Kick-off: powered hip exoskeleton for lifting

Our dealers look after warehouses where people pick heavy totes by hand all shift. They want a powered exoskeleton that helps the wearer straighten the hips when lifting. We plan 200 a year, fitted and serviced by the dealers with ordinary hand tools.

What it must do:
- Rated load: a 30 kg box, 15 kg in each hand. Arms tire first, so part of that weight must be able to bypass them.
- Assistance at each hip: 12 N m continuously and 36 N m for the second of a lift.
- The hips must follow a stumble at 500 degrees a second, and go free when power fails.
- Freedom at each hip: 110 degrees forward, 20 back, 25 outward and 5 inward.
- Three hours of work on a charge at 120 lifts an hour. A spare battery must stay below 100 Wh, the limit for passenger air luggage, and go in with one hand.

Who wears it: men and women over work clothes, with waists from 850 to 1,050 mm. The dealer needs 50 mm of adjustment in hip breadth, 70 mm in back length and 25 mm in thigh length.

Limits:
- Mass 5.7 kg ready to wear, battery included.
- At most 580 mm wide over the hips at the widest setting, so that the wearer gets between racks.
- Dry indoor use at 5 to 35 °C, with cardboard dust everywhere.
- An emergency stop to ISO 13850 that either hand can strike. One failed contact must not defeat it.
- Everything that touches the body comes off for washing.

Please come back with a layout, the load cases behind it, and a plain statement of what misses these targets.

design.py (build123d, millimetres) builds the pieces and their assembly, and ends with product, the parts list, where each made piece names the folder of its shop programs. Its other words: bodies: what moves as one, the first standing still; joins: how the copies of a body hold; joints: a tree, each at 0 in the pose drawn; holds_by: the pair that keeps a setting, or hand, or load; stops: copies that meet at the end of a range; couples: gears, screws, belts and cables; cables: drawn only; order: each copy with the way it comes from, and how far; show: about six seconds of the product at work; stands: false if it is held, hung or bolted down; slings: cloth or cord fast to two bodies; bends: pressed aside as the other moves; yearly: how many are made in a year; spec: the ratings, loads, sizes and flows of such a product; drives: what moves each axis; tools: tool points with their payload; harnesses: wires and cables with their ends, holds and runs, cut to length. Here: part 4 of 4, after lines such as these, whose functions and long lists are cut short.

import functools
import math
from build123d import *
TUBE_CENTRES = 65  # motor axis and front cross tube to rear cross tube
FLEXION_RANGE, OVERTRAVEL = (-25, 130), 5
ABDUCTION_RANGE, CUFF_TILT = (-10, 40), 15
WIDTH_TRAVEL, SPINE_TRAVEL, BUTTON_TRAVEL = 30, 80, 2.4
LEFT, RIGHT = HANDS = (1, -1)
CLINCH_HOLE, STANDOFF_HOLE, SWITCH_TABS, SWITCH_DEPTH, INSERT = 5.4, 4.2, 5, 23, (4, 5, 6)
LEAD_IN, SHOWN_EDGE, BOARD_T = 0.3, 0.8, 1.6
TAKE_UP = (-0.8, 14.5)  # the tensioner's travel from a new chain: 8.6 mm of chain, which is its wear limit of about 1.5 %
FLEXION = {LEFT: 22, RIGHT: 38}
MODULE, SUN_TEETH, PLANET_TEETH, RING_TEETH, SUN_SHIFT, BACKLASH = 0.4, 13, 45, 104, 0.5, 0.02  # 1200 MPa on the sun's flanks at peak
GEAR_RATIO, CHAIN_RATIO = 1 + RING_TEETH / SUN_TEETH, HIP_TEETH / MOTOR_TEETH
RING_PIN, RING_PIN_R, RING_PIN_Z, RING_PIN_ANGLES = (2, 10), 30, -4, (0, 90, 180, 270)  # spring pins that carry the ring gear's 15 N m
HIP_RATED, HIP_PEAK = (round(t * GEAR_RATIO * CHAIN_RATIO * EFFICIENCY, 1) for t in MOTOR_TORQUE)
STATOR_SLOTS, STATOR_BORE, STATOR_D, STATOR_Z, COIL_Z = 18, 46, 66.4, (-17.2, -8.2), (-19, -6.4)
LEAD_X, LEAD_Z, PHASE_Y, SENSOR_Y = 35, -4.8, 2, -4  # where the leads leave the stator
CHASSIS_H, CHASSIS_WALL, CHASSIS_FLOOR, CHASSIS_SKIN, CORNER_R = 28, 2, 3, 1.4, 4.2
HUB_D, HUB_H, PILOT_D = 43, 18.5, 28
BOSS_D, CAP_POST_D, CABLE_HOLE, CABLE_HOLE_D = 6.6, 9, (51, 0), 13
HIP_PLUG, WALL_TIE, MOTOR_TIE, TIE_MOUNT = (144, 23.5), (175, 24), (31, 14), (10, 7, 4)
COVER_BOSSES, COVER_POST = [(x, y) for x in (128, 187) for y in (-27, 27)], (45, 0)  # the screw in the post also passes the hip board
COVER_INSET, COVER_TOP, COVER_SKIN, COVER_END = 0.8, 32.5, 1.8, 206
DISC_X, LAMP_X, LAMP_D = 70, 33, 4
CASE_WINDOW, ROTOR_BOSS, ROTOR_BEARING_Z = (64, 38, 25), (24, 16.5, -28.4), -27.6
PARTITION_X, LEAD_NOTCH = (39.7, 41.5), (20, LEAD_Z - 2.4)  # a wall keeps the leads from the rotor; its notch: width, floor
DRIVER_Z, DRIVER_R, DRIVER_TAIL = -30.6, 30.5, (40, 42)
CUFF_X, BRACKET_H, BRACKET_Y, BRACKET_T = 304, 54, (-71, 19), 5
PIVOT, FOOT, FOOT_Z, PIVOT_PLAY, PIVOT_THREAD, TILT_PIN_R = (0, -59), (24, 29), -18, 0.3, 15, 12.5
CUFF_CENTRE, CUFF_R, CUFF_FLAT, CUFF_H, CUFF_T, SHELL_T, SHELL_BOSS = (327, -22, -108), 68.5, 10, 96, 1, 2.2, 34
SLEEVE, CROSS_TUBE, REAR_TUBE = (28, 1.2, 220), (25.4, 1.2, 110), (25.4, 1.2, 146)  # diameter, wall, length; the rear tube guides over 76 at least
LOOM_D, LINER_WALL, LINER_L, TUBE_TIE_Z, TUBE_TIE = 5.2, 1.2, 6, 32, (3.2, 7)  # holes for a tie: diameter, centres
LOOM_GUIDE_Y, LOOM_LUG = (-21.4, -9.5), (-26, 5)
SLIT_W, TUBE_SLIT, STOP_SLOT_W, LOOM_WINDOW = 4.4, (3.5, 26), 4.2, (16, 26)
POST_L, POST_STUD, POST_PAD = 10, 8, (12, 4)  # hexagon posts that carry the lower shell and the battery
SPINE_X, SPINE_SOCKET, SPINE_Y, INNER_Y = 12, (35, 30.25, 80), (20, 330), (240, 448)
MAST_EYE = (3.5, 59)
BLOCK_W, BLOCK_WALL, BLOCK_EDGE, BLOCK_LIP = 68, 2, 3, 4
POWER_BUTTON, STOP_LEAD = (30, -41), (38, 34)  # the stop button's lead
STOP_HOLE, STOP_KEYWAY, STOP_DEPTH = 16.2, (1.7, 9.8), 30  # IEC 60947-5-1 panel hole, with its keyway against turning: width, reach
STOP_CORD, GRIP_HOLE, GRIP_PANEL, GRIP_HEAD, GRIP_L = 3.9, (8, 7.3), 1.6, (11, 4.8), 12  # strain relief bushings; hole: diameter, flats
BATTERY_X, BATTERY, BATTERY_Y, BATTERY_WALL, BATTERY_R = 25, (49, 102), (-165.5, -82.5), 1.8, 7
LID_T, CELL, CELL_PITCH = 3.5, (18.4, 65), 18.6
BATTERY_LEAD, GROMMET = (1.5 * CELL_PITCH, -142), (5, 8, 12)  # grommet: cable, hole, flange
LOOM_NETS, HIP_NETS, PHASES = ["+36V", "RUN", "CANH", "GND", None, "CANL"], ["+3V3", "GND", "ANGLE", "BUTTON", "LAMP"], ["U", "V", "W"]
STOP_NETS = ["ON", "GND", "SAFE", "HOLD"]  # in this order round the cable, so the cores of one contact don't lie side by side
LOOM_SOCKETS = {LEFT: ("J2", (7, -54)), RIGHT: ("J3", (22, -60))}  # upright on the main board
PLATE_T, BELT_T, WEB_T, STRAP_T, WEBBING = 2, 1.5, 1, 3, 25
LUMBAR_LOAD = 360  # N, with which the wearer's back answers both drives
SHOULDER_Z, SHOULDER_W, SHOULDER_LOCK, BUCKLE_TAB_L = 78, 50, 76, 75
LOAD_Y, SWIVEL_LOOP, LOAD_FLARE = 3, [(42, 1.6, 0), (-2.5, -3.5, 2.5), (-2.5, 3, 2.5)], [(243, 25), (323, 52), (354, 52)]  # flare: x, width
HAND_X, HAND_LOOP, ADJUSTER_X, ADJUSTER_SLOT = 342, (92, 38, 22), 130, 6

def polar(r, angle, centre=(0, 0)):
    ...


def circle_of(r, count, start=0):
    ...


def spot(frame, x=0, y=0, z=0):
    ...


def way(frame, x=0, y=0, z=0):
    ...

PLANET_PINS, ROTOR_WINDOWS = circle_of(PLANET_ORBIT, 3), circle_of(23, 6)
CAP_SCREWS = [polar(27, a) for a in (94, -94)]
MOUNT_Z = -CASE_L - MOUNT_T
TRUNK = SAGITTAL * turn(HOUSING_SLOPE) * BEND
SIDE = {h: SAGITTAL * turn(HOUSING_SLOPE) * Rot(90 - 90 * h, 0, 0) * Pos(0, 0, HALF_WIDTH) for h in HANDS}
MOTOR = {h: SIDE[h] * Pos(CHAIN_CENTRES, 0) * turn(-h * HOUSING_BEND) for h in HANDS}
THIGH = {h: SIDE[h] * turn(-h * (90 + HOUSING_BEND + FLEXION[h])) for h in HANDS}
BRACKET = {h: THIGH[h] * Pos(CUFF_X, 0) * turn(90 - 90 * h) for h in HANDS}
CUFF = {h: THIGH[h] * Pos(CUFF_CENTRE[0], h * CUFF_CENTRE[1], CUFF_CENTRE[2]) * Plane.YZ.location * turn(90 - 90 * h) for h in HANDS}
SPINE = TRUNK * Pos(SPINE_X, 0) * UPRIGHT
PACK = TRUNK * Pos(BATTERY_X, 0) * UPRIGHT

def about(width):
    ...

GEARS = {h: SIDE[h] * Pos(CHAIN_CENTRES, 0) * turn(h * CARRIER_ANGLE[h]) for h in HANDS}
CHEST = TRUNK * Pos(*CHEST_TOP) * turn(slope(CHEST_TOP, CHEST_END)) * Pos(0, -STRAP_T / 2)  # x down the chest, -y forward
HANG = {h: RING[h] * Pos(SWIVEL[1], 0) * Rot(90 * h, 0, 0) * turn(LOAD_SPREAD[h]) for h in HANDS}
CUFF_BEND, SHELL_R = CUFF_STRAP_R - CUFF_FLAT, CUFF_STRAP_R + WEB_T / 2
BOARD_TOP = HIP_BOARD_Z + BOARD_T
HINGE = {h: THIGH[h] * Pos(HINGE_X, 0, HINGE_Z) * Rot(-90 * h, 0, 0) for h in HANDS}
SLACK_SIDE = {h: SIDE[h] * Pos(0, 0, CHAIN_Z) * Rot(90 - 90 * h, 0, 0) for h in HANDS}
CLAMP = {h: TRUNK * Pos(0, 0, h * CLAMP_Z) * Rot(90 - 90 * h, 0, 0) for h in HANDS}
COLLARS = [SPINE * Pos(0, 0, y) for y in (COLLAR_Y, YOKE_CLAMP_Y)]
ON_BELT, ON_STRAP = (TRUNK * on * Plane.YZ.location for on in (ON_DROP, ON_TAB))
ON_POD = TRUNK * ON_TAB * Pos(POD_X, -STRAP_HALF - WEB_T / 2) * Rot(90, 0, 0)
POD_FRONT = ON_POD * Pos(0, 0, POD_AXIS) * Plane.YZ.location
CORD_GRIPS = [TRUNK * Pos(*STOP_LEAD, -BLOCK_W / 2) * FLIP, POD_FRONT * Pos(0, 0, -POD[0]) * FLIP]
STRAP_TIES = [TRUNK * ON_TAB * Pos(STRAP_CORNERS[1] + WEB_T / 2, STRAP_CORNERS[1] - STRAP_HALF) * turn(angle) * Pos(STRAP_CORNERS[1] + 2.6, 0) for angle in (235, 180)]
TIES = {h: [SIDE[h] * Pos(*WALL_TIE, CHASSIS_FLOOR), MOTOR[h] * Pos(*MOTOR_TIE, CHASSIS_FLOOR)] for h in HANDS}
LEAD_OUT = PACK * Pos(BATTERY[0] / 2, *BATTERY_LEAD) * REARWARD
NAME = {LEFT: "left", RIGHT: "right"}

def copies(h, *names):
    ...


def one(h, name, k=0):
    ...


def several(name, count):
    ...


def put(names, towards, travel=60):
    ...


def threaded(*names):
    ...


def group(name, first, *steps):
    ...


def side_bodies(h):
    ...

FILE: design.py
def side_joins(h):
    chassis, shell = f"Chassis {NAME[h]}-1", f"Cuff shell {NAME[h]}-1"
    held = {
        "press": {"Hip shaft": ["Hip bearing inner", "Sprocket dowel", "Flange dowel"], "Stator mount": ["Ring gear", "Ring pin", "Carrier bearing outer"],
                  "Rotor bell": ["Rotor bearing inner", "Sun gear"], "Carrier": ["Planet pin", "Carrier bearing inner"],
                  "Carrier ring": ["Planet pin"], "Upper cap": ["Outboard bearing outer"], "Corner mount": ["Tube pin", "Front tube pin"], "Hinge fitting": ["Hinge bush"], "Cuff bracket": ["Tilt pin"]},
        "glue": {"Hip sprocket": ["Hip magnet"], "Ring gear": ["Stator", "Grease shield"], "Rotor bell": ["Rotor", "Rotor magnet"], "Corner mount": ["Front cross tube", "Rear cross tube"],
                 "Carrier": ["Pilot bearing outer"], "Motor case": ["Rotor bearing outer"], "Drive cover": ["Light pipe", "Cover gasket"], "Silver disc": ["Disc tip"],
                 "Hip lever": ["Dust ring"], "Thigh link": ["Link facing"], "Front cross tube": ["Tube liner"]},
        "solder": {"Hip board": ["Tact switch"]},
        # Webbing goes round the bar of its buckle, adjuster or swivel: a fixed end is sewn to itself, a running end has a sewn hem that keeps it in
        "sew": {"Cuff band": ["Cuff pad", "Cuff strap"], "Shoulder strap": ["Buckle tab", "Load tab"], "Load strap": ["Hand loop"], "Shoulder adjuster": ["Buckle tab", "Shoulder webbing"]},
        "linked": {"Cuff strap": ["Cuff buckle", "Cuff buckle plug"]},
        "tie": {"Strap swivel": ["Load tab", "Load hanger"], "Strap adjuster": ["Load hanger", "Load strap"]},  # looped round the metal bar and stitched, not knotted
    }
    return [
        *([c, one(h, base), how] for how, bases in held.items() for base, names in bases.items() for c in copies(h, *names)),
        *([c, chassis, "press"] for c in copies(h, "Hip bearing outer", "Cap dowel")),
        *([c, chassis, "glue"] for c in copies(h, "Tie mount", "Stop pad")),
        *([one(h, "Needle cup", k), one(h, "Planet gear", k), "press"] for k in range(3)),
        *([one(h, "Width clamp"), c, "clamp"] for c in ("Front sleeve-1", "Rear sleeve-1")),
        *([c, shell, "press"] for c in copies(h, "Cuff insert")),
        [one(h, "Shoulder webbing"), "Waist strap-1", "tie"],  # looped round the strap and stitched to itself, so that it slides along
        [one(h, "Shoulder strap"), {LEFT: "Chest strap-1", RIGHT: "Buckle tab-3"}[h], "sew"],
    ]


def side_joints(h):
    s, out = NAME[h], way(SIDE[h], z=1)

    def hinge(name, on, moves, at, axis, **more):
        return {"name": f"{s} {name}", "type": "hinge", "on": f"{s} {on}", "moves": f"{s} {moves}", "at": at, "axis": axis, **more}

    across = [0, 1, 0]
    return [
        {"name": f"{s} width", "type": "slide", "on": "frame", "moves": f"{s} drive", "at": spot(CLAMP[h], TUBE_CENTRES), "axis": out, "range": about(WIDTH_TRAVEL),
         "holds_by": ["Rear sleeve-1", one(h, "Rear cross tube")]},
        hinge("hip", "drive", "hip", spot(SIDE[h], z=HUB_H / 2), across, range=[round(a - FLEXION[h], 1) for a in FLEXION_RANGE]),
        hinge("carrier", "drive", "carrier", spot(GEARS[h]), across),
        hinge("rotor", "drive", "rotor", spot(GEARS[h], z=ROTOR_BEARING_Z), across),
        *(hinge(f"planet {k + 1}", "carrier", f"planet {k + 1}", spot(GEARS[h], *p, sum(STATOR_Z) / 2), across) for k, p in enumerate(PLANET_PINS)),
        {"name": f"{s} button", "type": "slide", "on": f"{s} drive", "moves": f"{s} button", "at": spot(SIDE[h], DISC_X, 0, COVER_TOP), "axis": way(SIDE[h], z=-1), "range": [0, BUTTON_TRAVEL]},
        {"name": f"{s} switch", "type": "slide", "on": f"{s} drive", "moves": f"{s} plunger", "at": spot(SIDE[h], DISC_X, 0, BOARD_TOP), "axis": way(SIDE[h], z=-1), "range": [0, 0.25]},
        hinge("abduction", "hip", "thigh", spot(HINGE[h]), way(THIGH[h], y=-1), range=ABDUCTION_RANGE, holds_by="hand"),  # it swings free, and the wearer's thigh moves it
        hinge("cuff tilt", "thigh", "cuff", spot(BRACKET[h], *PIVOT, FOOT_Z), across, range=[-CUFF_TILT, CUFF_TILT], holds_by=[one(h, "Wave washer"), f"Cuff shell {s}-1"]),
    ]


def side_stops(h):
    s = NAME[h]
    ends = [("width", about(WIDTH_TRAVEL), copies(h, "Rear cross tube", "Width stop screw")), ("abduction", ABDUCTION_RANGE, copies(h, "Hinge fitting", "Hip lever")),
            ("cuff tilt", (-CUFF_TILT, CUFF_TILT), [f"Cuff shell {s}-1", one(h, "Tilt pin")]),
            ("button", [0], copies(h, "Disc clip", "Drive cover")), ("button", [BUTTON_TRAVEL], copies(h, "Silver disc", "Drive cover"))]
    return [{"joint": f"{s} {joint}", "at": at, "between": between} for joint, values, between in ends for at in values]


def side_couples(h):
    s = NAME[h]
    return [
        {"follows": f"{s} carrier", "drive": f"{s} hip", "between": copies(h, "Motor sprocket", "Hip sprocket"), "belt": f"Chain {s}-1"},
        *({"follows": f"{s} planet {k + 1}", "drive": f"{s} carrier", "ratio": -RING_TEETH / PLANET_TEETH, "between": [one(h, "Planet gear", k), one(h, "Ring gear")], "planet": True} for k in range(3)),
        {"follows": f"{s} rotor", "drive": f"{s} carrier", "ratio": GEAR_RATIO, "between": [one(h, "Sun gear"), one(h, "Planet gear")], "planet": True},
    ]


def drive_steps(h):
    """One drive housing, built on the bench."""
    s, out, inner = NAME[h], way(SIDE[h], z=1), way(SIDE[h], z=-1)

    def fit(towards, *names):
        return [put(copies(h, name), towards) for name in names]

    def bearing(name, towards, k=0):
        return put([one(h, f"{name} bearing {ring}", k) for ring in ("outer", "inner")], towards)

    def unit(name, towards, first, *steps):
        return [group(f"{s} {name}", first, *steps), put(f"@{s} {name}", towards, 80)]

    planets = [step for k in range(3) for step in unit(f"planet {k + 1}", inner, one(h, "Planet gear", k), put([one(h, "Needle cup", k), one(h, "Needles", k)], inner))]
    washers = copies(h, "Thrust washer")
    return group(
        f"{s} drive", f"Chassis {s}-1", *fit(out, "Stop pad", "Cap dowel", "Tie mount"),
        put(one(h, "Hub circlip"), inner), put(one(h, "Hub circlip", 1), out), bearing("Hip", inner), *fit(out, "Hip spacer"), bearing("Hip", out, 1),
        *unit("hip shaft", inner, one(h, "Hip shaft"), *fit(out, "Sprocket dowel"), *fit(inner, "Flange dowel")),
        *unit("lever", inner, one(h, "Hip lever"), *fit(out, "Dust ring")), *fit(inner, "Flange screw"),
        *unit("gearbox", inner, one(h, "Stator mount"), bearing("Carrier", out), *fit(inner, "Ring gear"),
              *(put(one(h, "Ring pin", k), way(MOTOR[h], *polar(1, angle)), 30) for k, angle in enumerate(RING_PIN_ANGLES)), *fit(inner, "Stator"),
              *unit("carrier", inner, one(h, "Carrier"), bearing("Pilot", inner), *fit(inner, "Planet pin"), put(washers[:3], inner), *planets, put(washers[3:], inner),
                    *fit(inner, "Carrier ring")), *fit(inner, "Grease shield"), *fit(way(GEARS[h], x=1), "Key")),
        *fit(out, "Stator screw"),
        # The endless chain is laid round both sprockets on the bench, and the three go on to their shafts together; they come off the same way
        *unit("chain set", out, one(h, "Hip sprocket"), *fit(out, "Hip magnet", "Motor sprocket"), {"put": [f"Chain {s}-1"], "in_place": "wound"}),
        *fit(out, "Sprocket screw", "Chain guide", "Guide screw"), {"put": [f"Chain tensioner {s}-1"], "path": [way(SLACK_SIDE[h], y=-TAKE_UP[0]), way(SIDE[h], z=60)]},
        *fit(way(SLACK_SIDE[h], y=1), "Jack screw"), *fit(out, "Tensioner washer", "Tensioner screw"),
        # The rotor is turned into mesh in the open, over a shim in the air gap; sun and pilot then centre it, and the case slides on
        *unit("rotor", inner, one(h, "Rotor bell"), *fit(out, "Sun gear", "Rotor"), *fit(inner, "Rotor magnet"), bearing("Rotor", inner)), *fit(inner, "Motor case"), *fit(out, "Case screw"),
        *unit("hip board", out, one(h, "Hip board"), put(copies(h, "Tact switch", "Tact plunger"), out)), *fit(out, "Hip board screw"), *fit(inner, "Driver board", "Driver screw"),
        *unit("upper cap", out, one(h, "Upper cap"), bearing("Outboard", inner)), *fit(out, "Cap side screw", "Cap rear screw", "End washer", "End screw"),
        *unit("cover", out, one(h, "Drive cover"), *fit(out, "Light pipe", "Disc foam"), *unit("disc", out, one(h, "Silver disc"), *fit(inner, "Disc tip")),
              *fit(inner, "Disc clip", "Cover gasket")),
        *fit(out, "Cover screw"))


def mount_steps(h):
    s, out, inner = NAME[h], way(SIDE[h], z=1), way(SIDE[h], z=-1)
    return [
        put(one(h, "Width clamp"), out), put(copies(h, "Width clamp screw"), way(CLAMP[h], y=1)),
        # The tubes stand in their sleeves while their bare ends are bonded into the mount, so they cure in line
        group(f"{s} front tube", one(h, "Front cross tube"), put(one(h, "Tube liner"), inner, 20)), put(f"@{s} front tube", out, 120), put(one(h, "Rear cross tube"), out, 120),
        put(one(h, "Width stop screw"), way(CLAMP[h], y=1)), put(one(h, "Corner mount"), out),
        *(put(one(h, "Front tube pin", k), way(MOTOR[h], y=y)) for k, y in enumerate(HANDS)), put(one(h, "Tube pin"), UP),
    ]


def leg_steps(h):
    s, out, inner, down, rear = NAME[h], way(SIDE[h], z=1), way(SIDE[h], z=-1), way(THIGH[h], x=1), way(CUFF[h], x=1)
    return [
        drive_steps(h), put(f"@{s} drive", out, 80), {"put": copies(h, "Mount screw")[::5] + [one(h, "Mount screw", 4)], "path": [way(MOTOR[h], z=-25), way(MOTOR[h], y=150)]},
        {"put": copies(h, "Mount screw")[1:4], "path": [way(MOTOR[h], z=-25), way(MOTOR[h], y=-150)]},
        group(f"{s} tongue", one(h, "Hinge fitting"), *(put(one(h, "Hinge bush", k), way(HINGE[h], z=z), 20) for k, z in enumerate(HANDS))),
        group(f"{s} leg", one(h, "Thigh link"), put(f"@{s} tongue", out), put(copies(h, "Link washer"), inner), put(copies(h, "Link screw"), inner), put(copies(h, "Edge screw"), way(THIGH[h], y=-h)),
              put(one(h, "Link facing"), out),
              put(one(h, "Cuff bracket"), out), put(copies(h, "Bracket screw"), out), put(one(h, "Tilt pin"), inner), put(one(h, "Wave washer"), inner),
              group(f"{s} shell", f"Cuff shell {s}-1", put(copies(h, "Cuff insert"), way(CUFF[h], x=-1), 20)), put(f"@{s} shell", inner), put(one(h, "Cuff pivot screw"), inner, 40),
              group(f"{s} band", one(h, "Cuff band"), put(one(h, "Cuff pad"), down, 100), put(one(h, "Cuff strap"), down, 100), {"put": copies(h, "Cuff buckle", "Cuff buckle plug"), "along": one(h, "Cuff strap")}),
              put(f"@{s} band", down, 100), put(copies(h, "Cuff washer"), rear, 20), put(copies(h, "Cuff screw"), rear, 20)),
        put(f"@{s} leg", down), put(one(h, "Hinge pin"), way(HINGE[h], z=-1)), put(one(h, "Hinge clip"), way(HINGE[h], x=-1), 15),
    ]


def harness_steps(h):
    return [
        threaded(one(h, "Shoulder webbing")), {"put": copies(h, "Shoulder adjuster"), "along": one(h, "Shoulder webbing")}, threaded(one(h, "Buckle tab")), put(one(h, "Shoulder strap"), REAR),
        put(one(h, "Load tab"), CHEST_FRONT), {"put": copies(h, "Strap swivel"), "along": one(h, "Load tab")}, threaded(one(h, "Load hanger")),
        {"put": copies(h, "Strap adjuster"), "along": one(h, "Load hanger")}, threaded(one(h, "Load strap")), put(one(h, "Hand loop"), way(HANG[h], y=1)),
    ]


UP, DOWN, REAR, FRONT, TO_LEFT, TO_RIGHT = (way(TRUNK, *v) for v in ((0, 1, 0), (0, -1, 0), (1, 0, 0), (-1, 0, 0), (0, 0, 1), (0, 0, -1)))
BELT_FRONT, STRAP_FRONT, CHEST_FRONT = way(ON_BELT, z=1), way(ON_STRAP, z=1), way(CHEST, y=-1)
ORDER = [
    {"put": ["Rear frame-1"]}, put(["Front sleeve-1", "Rear sleeve-1"], TO_LEFT, 140), put("Loom guide-1", DOWN, 20), put("Spine tube-1", UP, 80), put("Spine pin-1", TO_LEFT),
    group("electronics", "Board tray-1", put(several("Standoff", 4), TO_RIGHT), put(several("Tray nut", 2), UP, 20), put("Main board-1", TO_LEFT), put(several("Main board screw", 4), TO_LEFT)),
    put("@electronics", TO_RIGHT), put(copies(RIGHT, "Shell post"), TO_RIGHT), put(copies(LEFT, "Shell post"), TO_LEFT),
    *mount_steps(LEFT), *mount_steps(RIGHT), *leg_steps(LEFT), *leg_steps(RIGHT),
    group("hood", "Upper shell-1", group("block pad", "Block pad-1", put("Pad tape-3", REAR, 20)), put("@block pad", FRONT)),
    put("@hood", UP, 340), put("Shell screw-1", TO_LEFT, 30), put("Shell screw-2", TO_RIGHT, 30),
    put("Spine collar-1", UP), put("Inner spine tube-1", UP, 100), put("Spine stop screw-1", FRONT), put("Collar screw-1", REAR),
    put("Yoke clamp-1", UP), put("Collar screw-2", REAR), put("Mast-1", UP),
    group("yoke", "Yoke-1", put(several("Yoke insert", 4), REAR, 20)), put("@yoke", FRONT), put(several("Yoke washer", 2), FRONT), put(several("Yoke screw", 2), FRONT), group("back pad", "Back pad-1", put(several("Pad tape", 2), REAR, 20)), put("@back pad", FRONT),
    group("lumbar plate", "Lumbar plate-1", put(several("Lumbar nut", 4), way(ON_BELT, z=-1), 10)),
    put("Lumbar arm-1", FRONT), put(several("Lumbar screw", 2), FRONT), put("@lumbar plate", BELT_FRONT), put(several("Plate screw", 2), BELT_FRONT),
    # Belt and harness are sewn aside and screwed on, so they come off for washing
    group("hip belt", "Hip belt-1", {"put": ["Belt buckle-1", "Belt buckle plug-1"], "along": "Hip belt-1"}, put("Lumbar pad-1", BELT_FRONT), put("Hip pad-1", TO_LEFT), put("Hip pad-2", TO_RIGHT)),
    put("@hip belt", BELT_FRONT, 300), put(several("Belt washer", 4), BELT_FRONT), put(several("Belt screw", 4), BELT_FRONT),
    group("harness", "Waist strap-1", put(several("Belt washer", 6)[4:], STRAP_FRONT), put("Waist pad-1", STRAP_FRONT),
          *harness_steps(LEFT), *harness_steps(RIGHT), {"put": ["Strap buckle-1", "Strap buckle plug-1"], "along": "Waist strap-1"},
          put("Chest strap-1", CHEST_FRONT), {"put": ["Strap buckle-2", "Strap buckle plug-2"], "along": "Chest strap-1"}, threaded("Buckle tab-3")),
    put("@harness", FRONT), put(several("Belt screw", 6)[4:], STRAP_FRONT),
    put(several("Shoulder washer", 4), FRONT), put(several("Shoulder strap screw", 4), FRONT),
    group("pod", "Stop pod-1", group("stop button", "Pod face-1", put("Stop button-1", STRAP_FRONT), put("Stop button nut-1", way(ON_POD, x=-1))), put("@stop button", TO_LEFT)),
    put("@pod", TO_RIGHT), put("Cord grip-1", TO_RIGHT, 20), put("Cord grip-2", way(ON_POD, x=-1), 20), put("Pod lid-1", TO_LEFT), put(several("Pod screw", 4), TO_LEFT),
    group("tub", "Lower shell-1", put(["Power switch-1", "Power button-1"], TO_LEFT), {"put": ["Power switch nut-1"], "path": [way(TRUNK, z=-25), way(TRUNK, y=60)]}),
    put("@tub", DOWN, 100), put(copies(LEFT, "Post screw"), TO_LEFT, 30), put(copies(RIGHT, "Post screw"), TO_RIGHT, 30), put("Battery dock-1", DOWN), put(several("Dock screw", 2), DOWN),
    group("battery", "Battery case-1", put("Cell pack-1", UP, 90), put("Grommet-1", UP, 90), put("Battery lid-1", UP, 90), put(several("Lid screw", 4), UP)), put("@battery", DOWN),
]


# ---- Wiring
# FUSED: cell pack with its own 10 A fuse, battery lead, 8 A fuse on the main board.
# ON: FUSED through a 1 A fuse and the power switch; the main board makes 5 V 0.6 A and 3.3 V 0.25 A of it for controller, inertial sensor and CAN.
# SAFE: ON through the stop button's first contact. It switches the bus transistor's driver on and feeds RUN through a diode.
# HOLD: that driver's return, through the second contact to GND. Either contact alone cuts the bus, and the controller reads both and won't start if they differ;
# a short from one contact's cores to the other's blows the 1 A fuse.
# +36V: FUSED through the bus transistor, and a loom to each driver's bridges (4 A, for 13 A peak in the motor).
# RUN: by the looms; each driver makes its 12 V 0.6 A gate supply and 3.3 V 0.6 A of it.
# Each motor: three half bridges of its driver, by the motor lead; its thermistor goes to the driver's converter input by the thermistor lead.
# Energy returned in lowering charges the pack; when a driver reads 42 V on its bus, it brakes in the windings instead.
# Each rotor encoder sits on its driver. Hip encoder, button and lamp: the driver's timer and port pins, by the hip lead. No brakes and no fan.
def socket(board, ref, **more):
    return {"board": board, "ref": ref, **more}


def side_harnesses(h):
    s, driver, stator, motor = NAME[h].capitalize(), one(h, "Driver board"), one(h, "Stator"), MOTOR[h]
    last, rearward, plug_z = one(h, "Driver screw"), way(motor, x=1), DRIVER_Z - BOARD_T - 2.5
    coil = [spot(TRUNK, *polar(7.5, (6 - k) * {LEFT: 85, RIGHT: 60}[h]), h * (26 + 15 * k)) for k in range(6)]  # slack for the width setting
    lug_x, wall_x = LOOM_WINDOW[0] / 2 - 0.2 - LINER_WALL - LOOM_D / 2, CROSS_TUBE[0] / 2 - CROSS_TUBE[1] - LOOM_D / 2
    loom = {"+36V": ("AWG18 red silicone", 4), "GND": ("AWG18 black silicone", 4), "RUN": ("AWG26 orange silicone", 0.1), "CANH": ("AWG26 yellow silicone", 0.05), "CANL": ("AWG26 green silicone", 0.05)}
    tie_z = CHASSIS_FLOOR + TIE_MOUNT[2] + 1.6
    potted = {"by": "glue", "on": one(h, "Motor case"), "along": rearward, "after": one(h, "Case screw")}  # drawn taut and fixed with silicone
    return [
        {"name": f"{s} loom", "after": one(h, "Tube pin"),
         "ends": {"main": socket("Main board-1", LOOM_SOCKETS[h][0], after=f"@{NAME[h]} drive", keyed="either socket serves either hip"), "driver": socket(driver, "J1")},
         "holds": {"lug": {"tie": "Loom guide-1", "at": spot(TRUNK, -h * lug_x, *LOOM_LUG), "along": UP, "after": f"@{NAME[h]} drive"},
                   "tube": {"tie": one(h, "Front cross tube"), "at": spot(motor, wall_x, 0, MOUNT_Z - TUBE_TIE_Z), "along": way(motor, z=1), "after": f"@{NAME[h]} drive"}},
         "runs": [{"via": ["main", {LEFT: 46, RIGHT: 55}[h], "lug"], "cover": "twisted"}, {"via": ["lug", 175, spot(TRUNK, -h * lug_x, -12, 1.5 * h), spot(TRUNK, -4 * h, -1, 13 * h), *coil, "tube"], "cover": "braid"},
                  {"via": ["tube", 27, "driver"], "cover": "twisted"}],
         "wires": [[net, f"main.{pin}", f"driver.{pin}", *loom[net]] for pin, net in enumerate(LOOM_NETS, 1) if net]},
        {"name": f"{s} motor lead", "after": f"@{NAME[h]} rotor", "holds": {"notch": {**potted, "at": spot(motor, sum(PARTITION_X) / 2, PHASE_Y, LEAD_Z)}},
         "ends": {"motor": {"on": stator, "by": "lead", "at": spot(motor, LEAD_X, PHASE_Y, LEAD_Z), "out": rearward, "row": way(motor, y=-1), "pitch": 2.6}, "driver": socket(driver, "J2", after=last)},
         "runs": [["motor", 5.6, "notch", 70, spot(motor, TUBE_CENTRES - 5, -3, -9), spot(motor, TUBE_CENTRES + 6, -1, -21), "driver"]],
         "wires": [[net, f"motor.{pin}", f"driver.{pin}", f"AWG18 {colour} silicone", 4.4] for pin, (net, colour) in enumerate(zip(PHASES, ("yellow", "green", "blue")), 1)]},
        {"name": f"{s} thermistor lead", "after": f"@{NAME[h]} rotor", "holds": {"notch": {**potted, "at": spot(motor, PARTITION_X[1], SENSOR_Y, LEAD_Z)}},
         "ends": {"motor": {"on": stator, "by": "lead", "at": spot(motor, LEAD_X, SENSOR_Y, LEAD_Z), "out": rearward, "row": way(motor, y=-1), "pitch": 1}, "driver": socket(driver, "J4", after=last)},
         "runs": [["motor", 6.5, "notch"], {"via": ["notch", 45, spot(motor, 55, -9, -21), "driver"], "cover": "twisted"}],
         "wires": [[net, f"motor.{pin}", f"driver.{pin}", "AWG28 white PTFE", 0.001] for pin, net in enumerate(("NTC", "GND"), 1)]},
        {"name": f"{s} hip lead", "after": last,
         "ends": {"hip": socket(one(h, "Hip board"), "J1"), "driver": socket(driver, "J3")},
         "holds": {**{f"tie{k + 1}": {"tie": one(h, "Tie mount", k), "at": spot(at, z=tie_z - CHASSIS_FLOOR), "along": way(at, x=1)} for k, at in enumerate(TIES[h])},
                   "boss": {"by": "glue", "on": f"Chassis {NAME[h]}-1", "at": spot(SIDE[h], COVER_BOSSES[-1][0], COVER_BOSSES[-1][1] - BOSS_D / 2 - 1.3, CHASSIS_FLOOR + 2), "along": way(SIDE[h], x=1)},
                   "rib": {"by": "glue", "on": f"Chassis {NAME[h]}-1", "at": spot(motor, CAP_SCREWS[0][0], CAP_SCREWS[0][1] - BOSS_D / 2 - 1.6, tie_z), "along": rearward}},
         "runs": [{"via": ["hip", 33, "tie1", 13, "boss", {LEFT: 40, RIGHT: 22}[h], "rib", 39, "tie2", 75,
                           spot(motor, CABLE_HOLE[0], 3.5, 1), spot(motor, 57, 8, -20), spot(motor, 53, 12, plug_z + 3), "driver"], "cover": "twisted"}],
         "wires": [[net, f"hip.{pin}", f"driver.{pin}", f"AWG28 {colour} PTFE", 0.03] for pin, (net, colour) in enumerate(zip(HIP_NETS, ("red", "black", "white", "yellow", "green")), 1)]},
    ]

HARNESSES = [
    {"name": "Battery lead",
     "ends": {"pack": {"on": "Cell pack-1", "by": "lead", "at": spot(PACK, CELL_PITCH / 2 + 6, *BATTERY_LEAD), "out": REAR}, "main": socket("Main board-1", "J1", fitted_in_place=True)},
     "holds": {"grommet": {"by": "Grommet-1", "at": spot(LEAD_OUT, z=-BATTERY_WALL / 2), "along": REAR}},
     "runs": [["pack", 7, "grommet", 115, spot(TRUNK, 76, -128, -24), spot(TRUNK, 86, -96, -12), "main"]],
     "cables": [{"kind": "2x1 silicone cable", "d": GROMMET[0], "from": "pack", "to": "main", "cores": [["GND", "1", "1", "black", 8], ["BAT", "2", "2", "red", 8]]}]},
    {"name": "Power switch lead", "after": "Shell post-1",
     "ends": {"switch": {"on": "Power switch-1", "by": "solder", "at": spot(TRUNK, *POWER_BUTTON, BLOCK_W / 2 - SWITCH_DEPTH), "out": TO_RIGHT, "row": UP, "pitch": SWITCH_TABS}, "main": socket("Main board-1", "J4")},
     "runs": [{"via": ["switch", 110, *(spot(TRUNK, *p) for p in ((24, -38, 4), (20, -34, 18), (44, -32, 24))), "main"], "cover": "twisted"}],
     "wires": [["KEY", "switch.1", "main.1", "AWG26 red silicone", 0.3], ["ON", "switch.2", "main.2", "AWG26 orange silicone", 0.3]]},
    {"name": "Stop button lead", "after": "@pod",
     "ends": {"switch": {"on": "Stop button-1", "by": "solder", "at": spot(POD_FRONT, z=-STOP_DEPTH), "out": way(ON_POD, x=-1),
                         "pins": {str(pin): spot(POD_FRONT, *p, -STOP_DEPTH) for pin, p in enumerate(circle_of(SWITCH_TABS / math.sqrt(2), 4, 45), 1)}},
              "main": socket("Main board-1", "J5", fitted_in_place=True)},
     "holds": {**{name: {"by": grip, "at": spot(at, z=-GRIP_PANEL / 2), "along": way(at, z=1), "after": grip} for name, grip, at in zip(("shell", "pod"), several("Cord grip", 2), CORD_GRIPS)},
               **{name: {"tie": "Waist strap-1", "at": spot(at), "along": way(at, y=1)} for name, at in zip(("flank", "back"), STRAP_TIES)}},
     "runs": [["switch", 28, "pod", 66, "flank", 58, "back", 110, "shell", 135, *(spot(TRUNK, *p) for p in ((42, 30, 10), (33, 2, 26), (38, -22, 25))), "main"]],
     "cables": [{"kind": "4x0.14 PUR cable", "d": STOP_CORD, "from": "switch", "to": "main",
                 "cores": [[net, str(pin), str(pin), colour, 0.3] for pin, (net, colour) in enumerate(zip(STOP_NETS, ("white", "brown", "green", "yellow")), 1)]}]},
    *side_harnesses(LEFT), *side_harnesses(RIGHT),
]


def made(material, finish, *names, **more):
    return {name: {"folder": name.lower().replace(" ", "_"), "material": material, "finish": finish, **more} for name in names}


def bought(what, *names, **more):
    return {name: {"bought": what, **more} for name in names}


def thread(male, d, pitch, z0, z1):
    return [{"male": male, "d": d, "pitch": pitch, "from": [0, 0, z0], "to": [0, 0, z1]}]


MOTOR_KIT = "frameless brushless outer-rotor motor 74 x 9, 18 slots, 20 poles, 36 V, 0.62 N m at 4.4 A, 1.86 N m peak, with thermistor"
TACT = "tact switch 5.2 x 5.2 x 1.5, surface mount, 12 V 50 mA"
POWER = "panel push button 12 mm, latching, flush, 2 A"
NEEDLE = "drawn cup needle bearing HK0509, 5 x 9 x 9"
STOP = "emergency stop button 16 mm, 24 mm head, twist release, keyed, 2 NC, 3 A"
BLACK = {"finish": "blackened steel"}
BRIGHT = {"finish": "stainless steel"}
ACETAL = {"material": "pom", "finish": "black plastic"}


def buckle(name, webbing, *grams):
    return {half: {"bought": f"side-release buckle {webbing} mm, acetal, black", "grams": g, **ACETAL} for half, g in zip((name, f"{name} plug"), grams)}


product = {
    "name": "Powered hip exoskeleton for lifting",
    "yearly": 200,
    "pieces": {
        **made("aluminium 7075-T6", "aluminium", "Chassis left", "Chassis right", "Hip lever", "Hinge fitting", "Thigh link", "Stator mount", "Rotor bell", "Cuff bracket",
               "Width clamp", "Spine collar", "Yoke clamp", "Hip sprocket"),
        **made("aluminium 7075-T6", "black anodised", "Lumbar arm"),
        **made("aluminium 6061-T6", "aluminium", "Rear frame", "Motor case", "Corner mount", "Silver disc", "Hip spacer"),
        **made("aluminium 6061-T6", "black anodised", "Upper cap", "Front sleeve", "Rear sleeve", "Front cross tube", "Rear cross tube", "Spine tube", "Inner spine tube", "Mast"),
        **made("aluminium 5052-H32", "aluminium", "Board tray"),
        **made("aluminium 5052-H32", "black anodised", "Lumbar plate"),
        **made("alloy steel 42CrMo4", "steel", "Hip shaft", "Carrier", "Ring gear", "Motor sprocket"),
        **made("case-hardening steel 16MnCr5", "steel", "Planet gear", "Sun gear"),
        **made("stainless steel 304", "stainless steel", "Carrier ring"),
        **made("PA12", "black plastic", "Drive cover", "Yoke", "Cuff shell left", "Cuff shell right", "Battery dock", "Battery case", "Battery lid", "Loom guide", "Tube liner", "Pod lid"),
        **made("PA12", "yellow plastic", "Stop pod", "Pod face"),
        **made("PA12", "#d8d5ce plastic", "Upper shell", "Lower shell"),
        **made("ABS", "black plastic", "Link facing", "Grease shield"),
        **made("acetal (POM)", "white plastic", "Chain guide", "Chain tensioner left", "Chain tensioner right"),
        **made("FR4", "green plastic", "Main board", "Driver board", "Hip board"),
        **made("foam", "black rubber", "Cover gasket", "Disc foam"),  # urethane, 25 and 5 kPa at a quarter of squeeze
        **made("rubber NBR", "black rubber", "Stop pad", "Disc tip"),  # 90 and 40 Shore A
        **made("felt", "grey felt", "Dust ring"),
        **made("fabric", "black fabric", "Hip belt", "Waist strap", "Shoulder strap", "Shoulder webbing", "Buckle tab", "Chest strap", "Load tab", "Load hanger", "Load strap", "Hand loop", "Cuff band", "Cuff strap", "Pad tape"),
        **made("foam", "black fabric", "Hip pad", "Lumbar pad", "Waist pad", "Back pad", "Block pad", "Cuff pad"),  # EVA faced with mesh
        **bought(MOTOR_KIT, "Stator", material="electrical steel and copper", finish="copper", grams=110),
        **bought(MOTOR_KIT, "Rotor", material="steel and NdFeB", grams=50, **BLACK),
        **{f"{name} bearing {ring}": {"bought": f"BEARING {size}"} for name, size in (("Hip", 6805), ("Carrier", 6802), ("Outboard", 6801), ("Rotor", 6800), ("Pilot", 683)) for ring in ("outer", "inner")},
        **bought(NEEDLE, "Needle cup", material="case-hardened sheet steel", finish="bright steel", grams=1.1),
        **bought(NEEDLE, "Needles", material="bearing steel 100Cr6", finish="bright steel", grams=0.9),
        **bought("bush chain 219H, 7.774 pitch, 76 links, straight plates, riveted endless, 9 kN", "Chain left", "Chain right", material="hardened steel", finish="steel", grams=160),
        **bought("shim ring 5 x 10 x 0.3, hardened steel, DIN 988", "Thrust washer", material="hardened steel", finish="bright steel", grams=0.14),
        **bought("flanged composite bush 8 x 10 x 9.5, flange 15", "Hinge bush", material="steel, bronze and PTFE", finish="bronze", grams=2.7),
        **bought("parallel key DIN 6885 A 4 x 4 x 22", "Key", material="steel C45", finish="steel", grams=2.7),
        **bought("lithium-ion battery pack 10S1P 18650, 36 V 2.5 Ah, with protection board, thermistor and a 10 A fuse", "Cell pack", material="lithium-ion cells", finish="blue plastic", grams=475),
        **bought(TACT, "Tact switch", material="plastic and brass", finish="brass", grams=0.06),
        **bought(TACT, "Tact plunger", material="brass", finish="brass", grams=0.02),
        **bought(POWER, "Power switch", material="stainless steel 304", finish="bronze", grams=5, threads=thread(True, 12, 0.75, 0, -12)),
        **bought(POWER, "Power button", material="stainless steel 304", finish="bronze", grams=0.8),
        **bought(POWER, "Power switch nut", material="nickel brass", finish="nickel", grams=1.1, threads=thread(False, 12, 0.75, -2, -5)),
        **bought(STOP, "Stop button", material="PA6", finish="red plastic", grams=14, threads=thread(True, 16, 1, 0, -12)),
        **bought("panel nut M16 x 1", "Stop button nut", material="nickel brass", finish="nickel", grams=2, threads=thread(False, 16, 1, -2, -5)),
        **bought("rubber grommet for an 8 mm hole, 8 x 5, 1.5 mm panel", "Grommet", material="rubber", finish="black rubber", grams=0.5, flexible=True),
        **bought("strain relief bushing, hole 8 x 7.3, round cord 3.8", "Cord grip", material="pa6", finish="black plastic", grams=0.54),
        **bought("light pipe 4 x 5", "Light pipe", material="PC", finish="white plastic", grams=0.1),
        **bought("adhesive cable tie mount 10 x 7", "Tie mount", material="PA6", finish="white plastic", grams=0.3),
        **buckle("Strap buckle", 25, 3.2, 2.8), **buckle("Cuff buckle", 38, 6.4, 5.6), **buckle("Belt buckle", 50, 12.2, 10.8),
        **bought("ladder lock buckle 25 mm, acetal", "Shoulder adjuster", grams=2.5, **ACETAL),
        **bought("ladder lock buckle 25 mm, aluminium, 1.5 kN", "Strap adjuster", material="aluminium", finish="black anodised", grams=5),
        **bought("double-eye swivel for 25 mm webbing, forged aluminium, 1.5 kN", "Strap swivel", material="aluminium", finish="black anodised", grams=7),
        **bought("male-female hexagon standoff M4 x 10 + 8, 7 across flats, brass", "Shell post", material="brass", finish="brass", grams=3.6,
                 threads=thread(True, 4, 0.7, -1.05, -POST_STUD) + thread(False, 4, 0.7, POST_L, POST_L - POST_STUD)),
        **bought("shoulder screw 10 x 16, M8, ISO 7379, 12.9", "Cuff pivot screw", material="alloy steel 12.9", grams=24.1, threads=thread(True, 8, 1.25, -2.8, -13), **BLACK),
        **bought("headed hinge pin 8 f8 x 54 with a groove for a DIN 6799 clip, hardened and ground", "Hinge pin", material="hardened steel", finish="bright steel", grams=22.7),
        **bought("slotted spring pin ISO 8752 2 x 10, heavy duty, 2.82 kN", "Ring pin", material="spring steel", grams=0.15, **BLACK),
        **bought("slotted spring pin ISO 8752 4 x 35, heavy duty, 11.24 kN", "Spine pin", material="spring steel", grams=2.1, **BLACK),
        **bought("slotted spring pin ISO 8752 4 x 30, heavy duty, 11.24 kN", "Tube pin", material="spring steel", grams=1.8, **BLACK),
        **bought("slotted spring pin ISO 8752 4 x 6, heavy duty, 11.24 kN", "Front tube pin", material="spring steel", grams=0.35, **BLACK),
        **bought("large washer ISO 7093 M5", "Yoke washer", material="stainless steel 304", grams=1.2, **BRIGHT),
        **bought("large washer ISO 7093 M5, black", "End washer", material="stainless steel 304", grams=1.2, **BLACK),
        **bought("large washer ISO 7093 M4", "Belt washer", "Shoulder washer", "Cuff washer", material="stainless steel 304", grams=0.8, **BRIGHT),
        **bought("MAGNET 6x2.5", "Hip magnet", "Rotor magnet"),
        **bought("wave spring washer 10 x 16 x 0.2, for 10 mm shaft, 30 N", "Wave washer", material="spring steel", finish="bright steel", grams=0.187, flexible=True),
        **bought("flat circlip without lugs for a 37 mm bore, 1.2 thick", "Hub circlip", material="spring steel", grams=2.1, flexible=True, **BLACK),
        **bought("ISO7089 M3", "Tensioner washer"),
        **bought("ISO7089 M4", "Link washer"),
        **bought("flat circlip without lugs for a 20 mm shaft, 1.2 thick", "Disc clip", material="spring steel", grams=1.2, flexible=True, **BLACK),
        **bought("DIN6799 6", "Hinge clip"),
        **bought("CLINCH M4", "Tray nut", "Lumbar nut"),
        **bought("INSERT M4x6", "Yoke insert", "Cuff insert"),
        **bought("STANDOFF M3x12", "Standoff"),
        **bought("ISO2338 3x8", "Cap dowel"),
        **bought("ISO2338 4x10", "Flange dowel"),
        **bought("ISO2338 4x12", "Sprocket dowel", "Tilt pin"),
        **bought("hardened dowel pin ISO 8734 5 x 16", "Planet pin", material="hardened steel", finish="bright steel", grams=2.4),
        # Cap screws are 12.9, the others 10.9 or A2-70; all but the pinch screws of the clamps go into metal with medium threadlocker
        **bought("ISO4026 M6x20", "Jack screw", **BRIGHT),
        **bought("ISO4026 M4x12", "Spine stop screw"),
        **bought("ISO4762 M2.5x6", "Driver screw", "Hip board screw"),
        **bought("ISO4762 M3x8", "Stator screw"),
        **bought("ISO4762 M3x8", "Edge screw", **BLACK),
        **bought("ISO4762 M3x10", "Shell screw"),
        **bought("ISO4762 M3x16", "Guide screw"),
        **bought("ISO4762 M4x10", "Mount screw"),
        **bought("ISO4762 M4x18", "Collar screw", "Width clamp screw"),
        **bought("ISO4762 M5x12", "Case screw"),
        **bought("ISO7380 M3x6", "Main board screw"),
        **bought("ISO7380 M3x8", "Tensioner screw"),
        **bought("ISO7380 M4x8", "Plate screw", "Belt screw", "Link screw", "Cuff screw"),
        **bought("ISO7380 M4x10", "Width stop screw", "Shoulder strap screw", "Post screw"),
        **bought("ISO7380 M4x12", "Bracket screw", **BRIGHT),
        **bought("ISO7380 M5x10", "End screw", **BLACK),
        **bought("ISO7380 M5x12", "Cap rear screw", **BLACK),
        **bought("ISO7380 M5x12", "Yoke screw", **BRIGHT),
        **bought("ISO4762 M5x18", "Lumbar screw"),
        **bought("ISO10642 M3x12", "Cover screw", **BLACK),
        **bought("ISO10642 M3x16", "Cap side screw", **BLACK),
        **bought("ISO10642 M4x10", "Dock screw", "Flange screw"),
        **bought("ISO10642 M4x12", "Sprocket screw"),
        **bought("TAPPING 2.2x6.5", "Lid screw", "Pod screw"),
    },
    "bodies": {
        "frame": ["Rear frame-1"],
        "power button": ["Power button-1"],
        "yoke": ["Inner spine tube-1", "Yoke clamp-1", "Collar screw-2", "Mast-1", "Yoke-1", *several("Yoke washer", 2), *several("Yoke screw", 2), "Back pad-1", *several("Pad tape", 2),
                 *several("Yoke insert", 4), *several("Shoulder washer", 4), *several("Shoulder strap screw", 4)],
        **side_bodies(LEFT), **side_bodies(RIGHT),
    },
    "joins": [
        *([c, "Rear frame-1", "glue"] for c in ("Front sleeve-1", "Rear sleeve-1", "Spine tube-1", "Loom guide-1")), ["Spine pin-1", "Rear frame-1", "press"],
        *([c, "Board tray-1", "press"] for c in several("Standoff", 4) + several("Tray nut", 2)),
        *([c, "Lumbar plate-1", "press"] for c in several("Lumbar nut", 4)), *([c, "Yoke-1", "press"] for c in several("Yoke insert", 4)),
        ["Battery case-1", "Battery dock-1", "snap"], ["Spine collar-1", "Spine tube-1", "clamp"], ["Yoke clamp-1", "Inner spine tube-1", "clamp"],
        ["Cord grip-1", "Upper shell-1", "snap"], ["Cord grip-2", "Stop pod-1", "snap"],
        ["Mast-1", "Inner spine tube-1", "glue"],         # One half of each tape is glued to yoke or shell, the other glued to the thick back pad or sewn to the thin block pad, and they part between
        *([c, "Yoke-1", "glue"] for c in several("Pad tape", 2)), ["Pad tape-3", "Upper shell-1", "glue"],
        *(["Back pad-1", c, "glue"] for c in several("Pad tape", 2)), ["Block pad-1", "Pad tape-3", "sew"], ["Cell pack-1", "Battery case-1", "glue"],
        *([c, "Hip belt-1", "glue"] for c in ("Lumbar pad-1", *several("Hip pad", 2))), ["Waist pad-1", "Waist strap-1", "glue"],
        *([strap, f"{name}{half}-1", "linked"] for strap, name in (("Hip belt-1", "Belt buckle"), ("Waist strap-1", "Strap buckle")) for half in ("", " plug")),
        ["Buckle tab-3", "Strap buckle-2", "sew"], ["Chest strap-1", "Strap buckle plug-2", "sew"],
        *side_joins(LEFT), *side_joins(RIGHT),
    ],
    "joints": [
        {"name": "spine length", "type": "slide", "on": "frame", "moves": "yoke", "at": spot(COLLARS[0]), "axis": UP, "range": about(SPINE_TRAVEL), "holds_by": ["Spine tube-1", "Inner spine tube-1"]},
        {"name": "power", "type": "slide", "on": "frame", "moves": "power button", "at": spot(TRUNK, *POWER_BUTTON, BLOCK_W / 2), "axis": TO_RIGHT, "range": [0, 1.5]},
        *side_joints(LEFT), *side_joints(RIGHT),
    ],
    "stops": [*({"joint": "spine length", "at": at, "between": ["Inner spine tube-1", "Spine stop screw-1"]} for at in about(SPINE_TRAVEL)), *side_stops(LEFT), *side_stops(RIGHT)],
    "couples": side_couples(LEFT) + side_couples(RIGHT),
    # No brake, so the hips go free without power
    "drives": [{"joint": f"{NAME[h]} hip", "by": copies(h, "Stator", "Rotor"), "rated": HIP_RATED, "peak": HIP_PEAK, "speed": 665, "brake": False} for h in HANDS],
    # The wearer lifts the 30 kg box, and the straps lead its weight to the shoulders; the drives add 24 N m to the hips' own moment, and 72 N m for the second of a lift
    "tools": [{"on": one(h, "Hand loop"), "at": spot(HANG[h], HAND_X, LOAD_Y + WEB_T), "payload_kg": 15} for h in HANDS],
    "bends": [copies(h, *names) for h in HANDS for names in (("Disc tip", "Tact plunger"), ("Disc tip", "Tact switch"), ("Disc foam", "Silver disc"))],
    "slings": [[one(h, "Shoulder strap"), "frame", "yoke"] for h in HANDS],
    # Thin cords from the mast lift the shoulder straps
    "cables": [{"d": 2, "finish": "white fabric", "through": [["yoke", spot(SPINE, -6, 0, INNER_Y[1] + MAST_EYE[1]), way(TRUNK, -0.6, -0.3, 0.7 * h)],
                                                           ["frame", spot(TRUNK, -62, 471, h * SHOULDER_Z), way(TRUNK, -0.6, -0.3, 0.7 * h)]]} for h in HANDS],
    "harnesses": HARNESSES,
    "order": ORDER,
    "show": [
        {"move": {f"{NAME[h]} {joint}": value for h in HANDS for joint, value in (("hip", round(100 - FLEXION[h])), ("abduction", 6))}, "seconds": 1.4},
        {"move": {f"{NAME[h]} {joint}": value for h in HANDS for joint, value in (("hip", -round(FLEXION[h])), ("abduction", 0))}, "seconds": 1.4},
        *({"move": {f"{NAME[h]} hip": round(20 + 30 * h * step - FLEXION[h]) for h in HANDS}, "seconds": 0.8} for step in HANDS),
        {"move": {"left hip": 0, "right hip": 0, "left abduction": 22, "right abduction": 10, "left cuff tilt": 10, "right cuff tilt": 10}, "seconds": 0.9},
        {"move": {"left abduction": 0, "right abduction": 0, "left cuff tilt": 0, "right cuff tilt": 0}, "seconds": 0.7},
    ],
    "stands": False,  # it is worn
    "spec": {"grams": 5700, "volts": 36, "run_hours": 3, "loads": [
        *({"joint": f"{NAME[h]} hip", "newton_metres": HIP_PEAK} for h in HANDS),
        *({"on": f"Cuff shell {NAME[h]}-1", "newtons": round(1000 * HIP_PEAK / CUFF_X), "way": way(THIGH[h], y=-h), "at": spot(CUFF[h], -SHELL_R, 0, CUFF_X - CUFF_CENTRE[0])} for h in HANDS),
        {"on": "Lumbar arm-1", "newtons": LUMBAR_LOAD, "way": way(ON_BELT, z=-1), "at": spot(ON_BELT, z=-PLATE_T)}]},
}
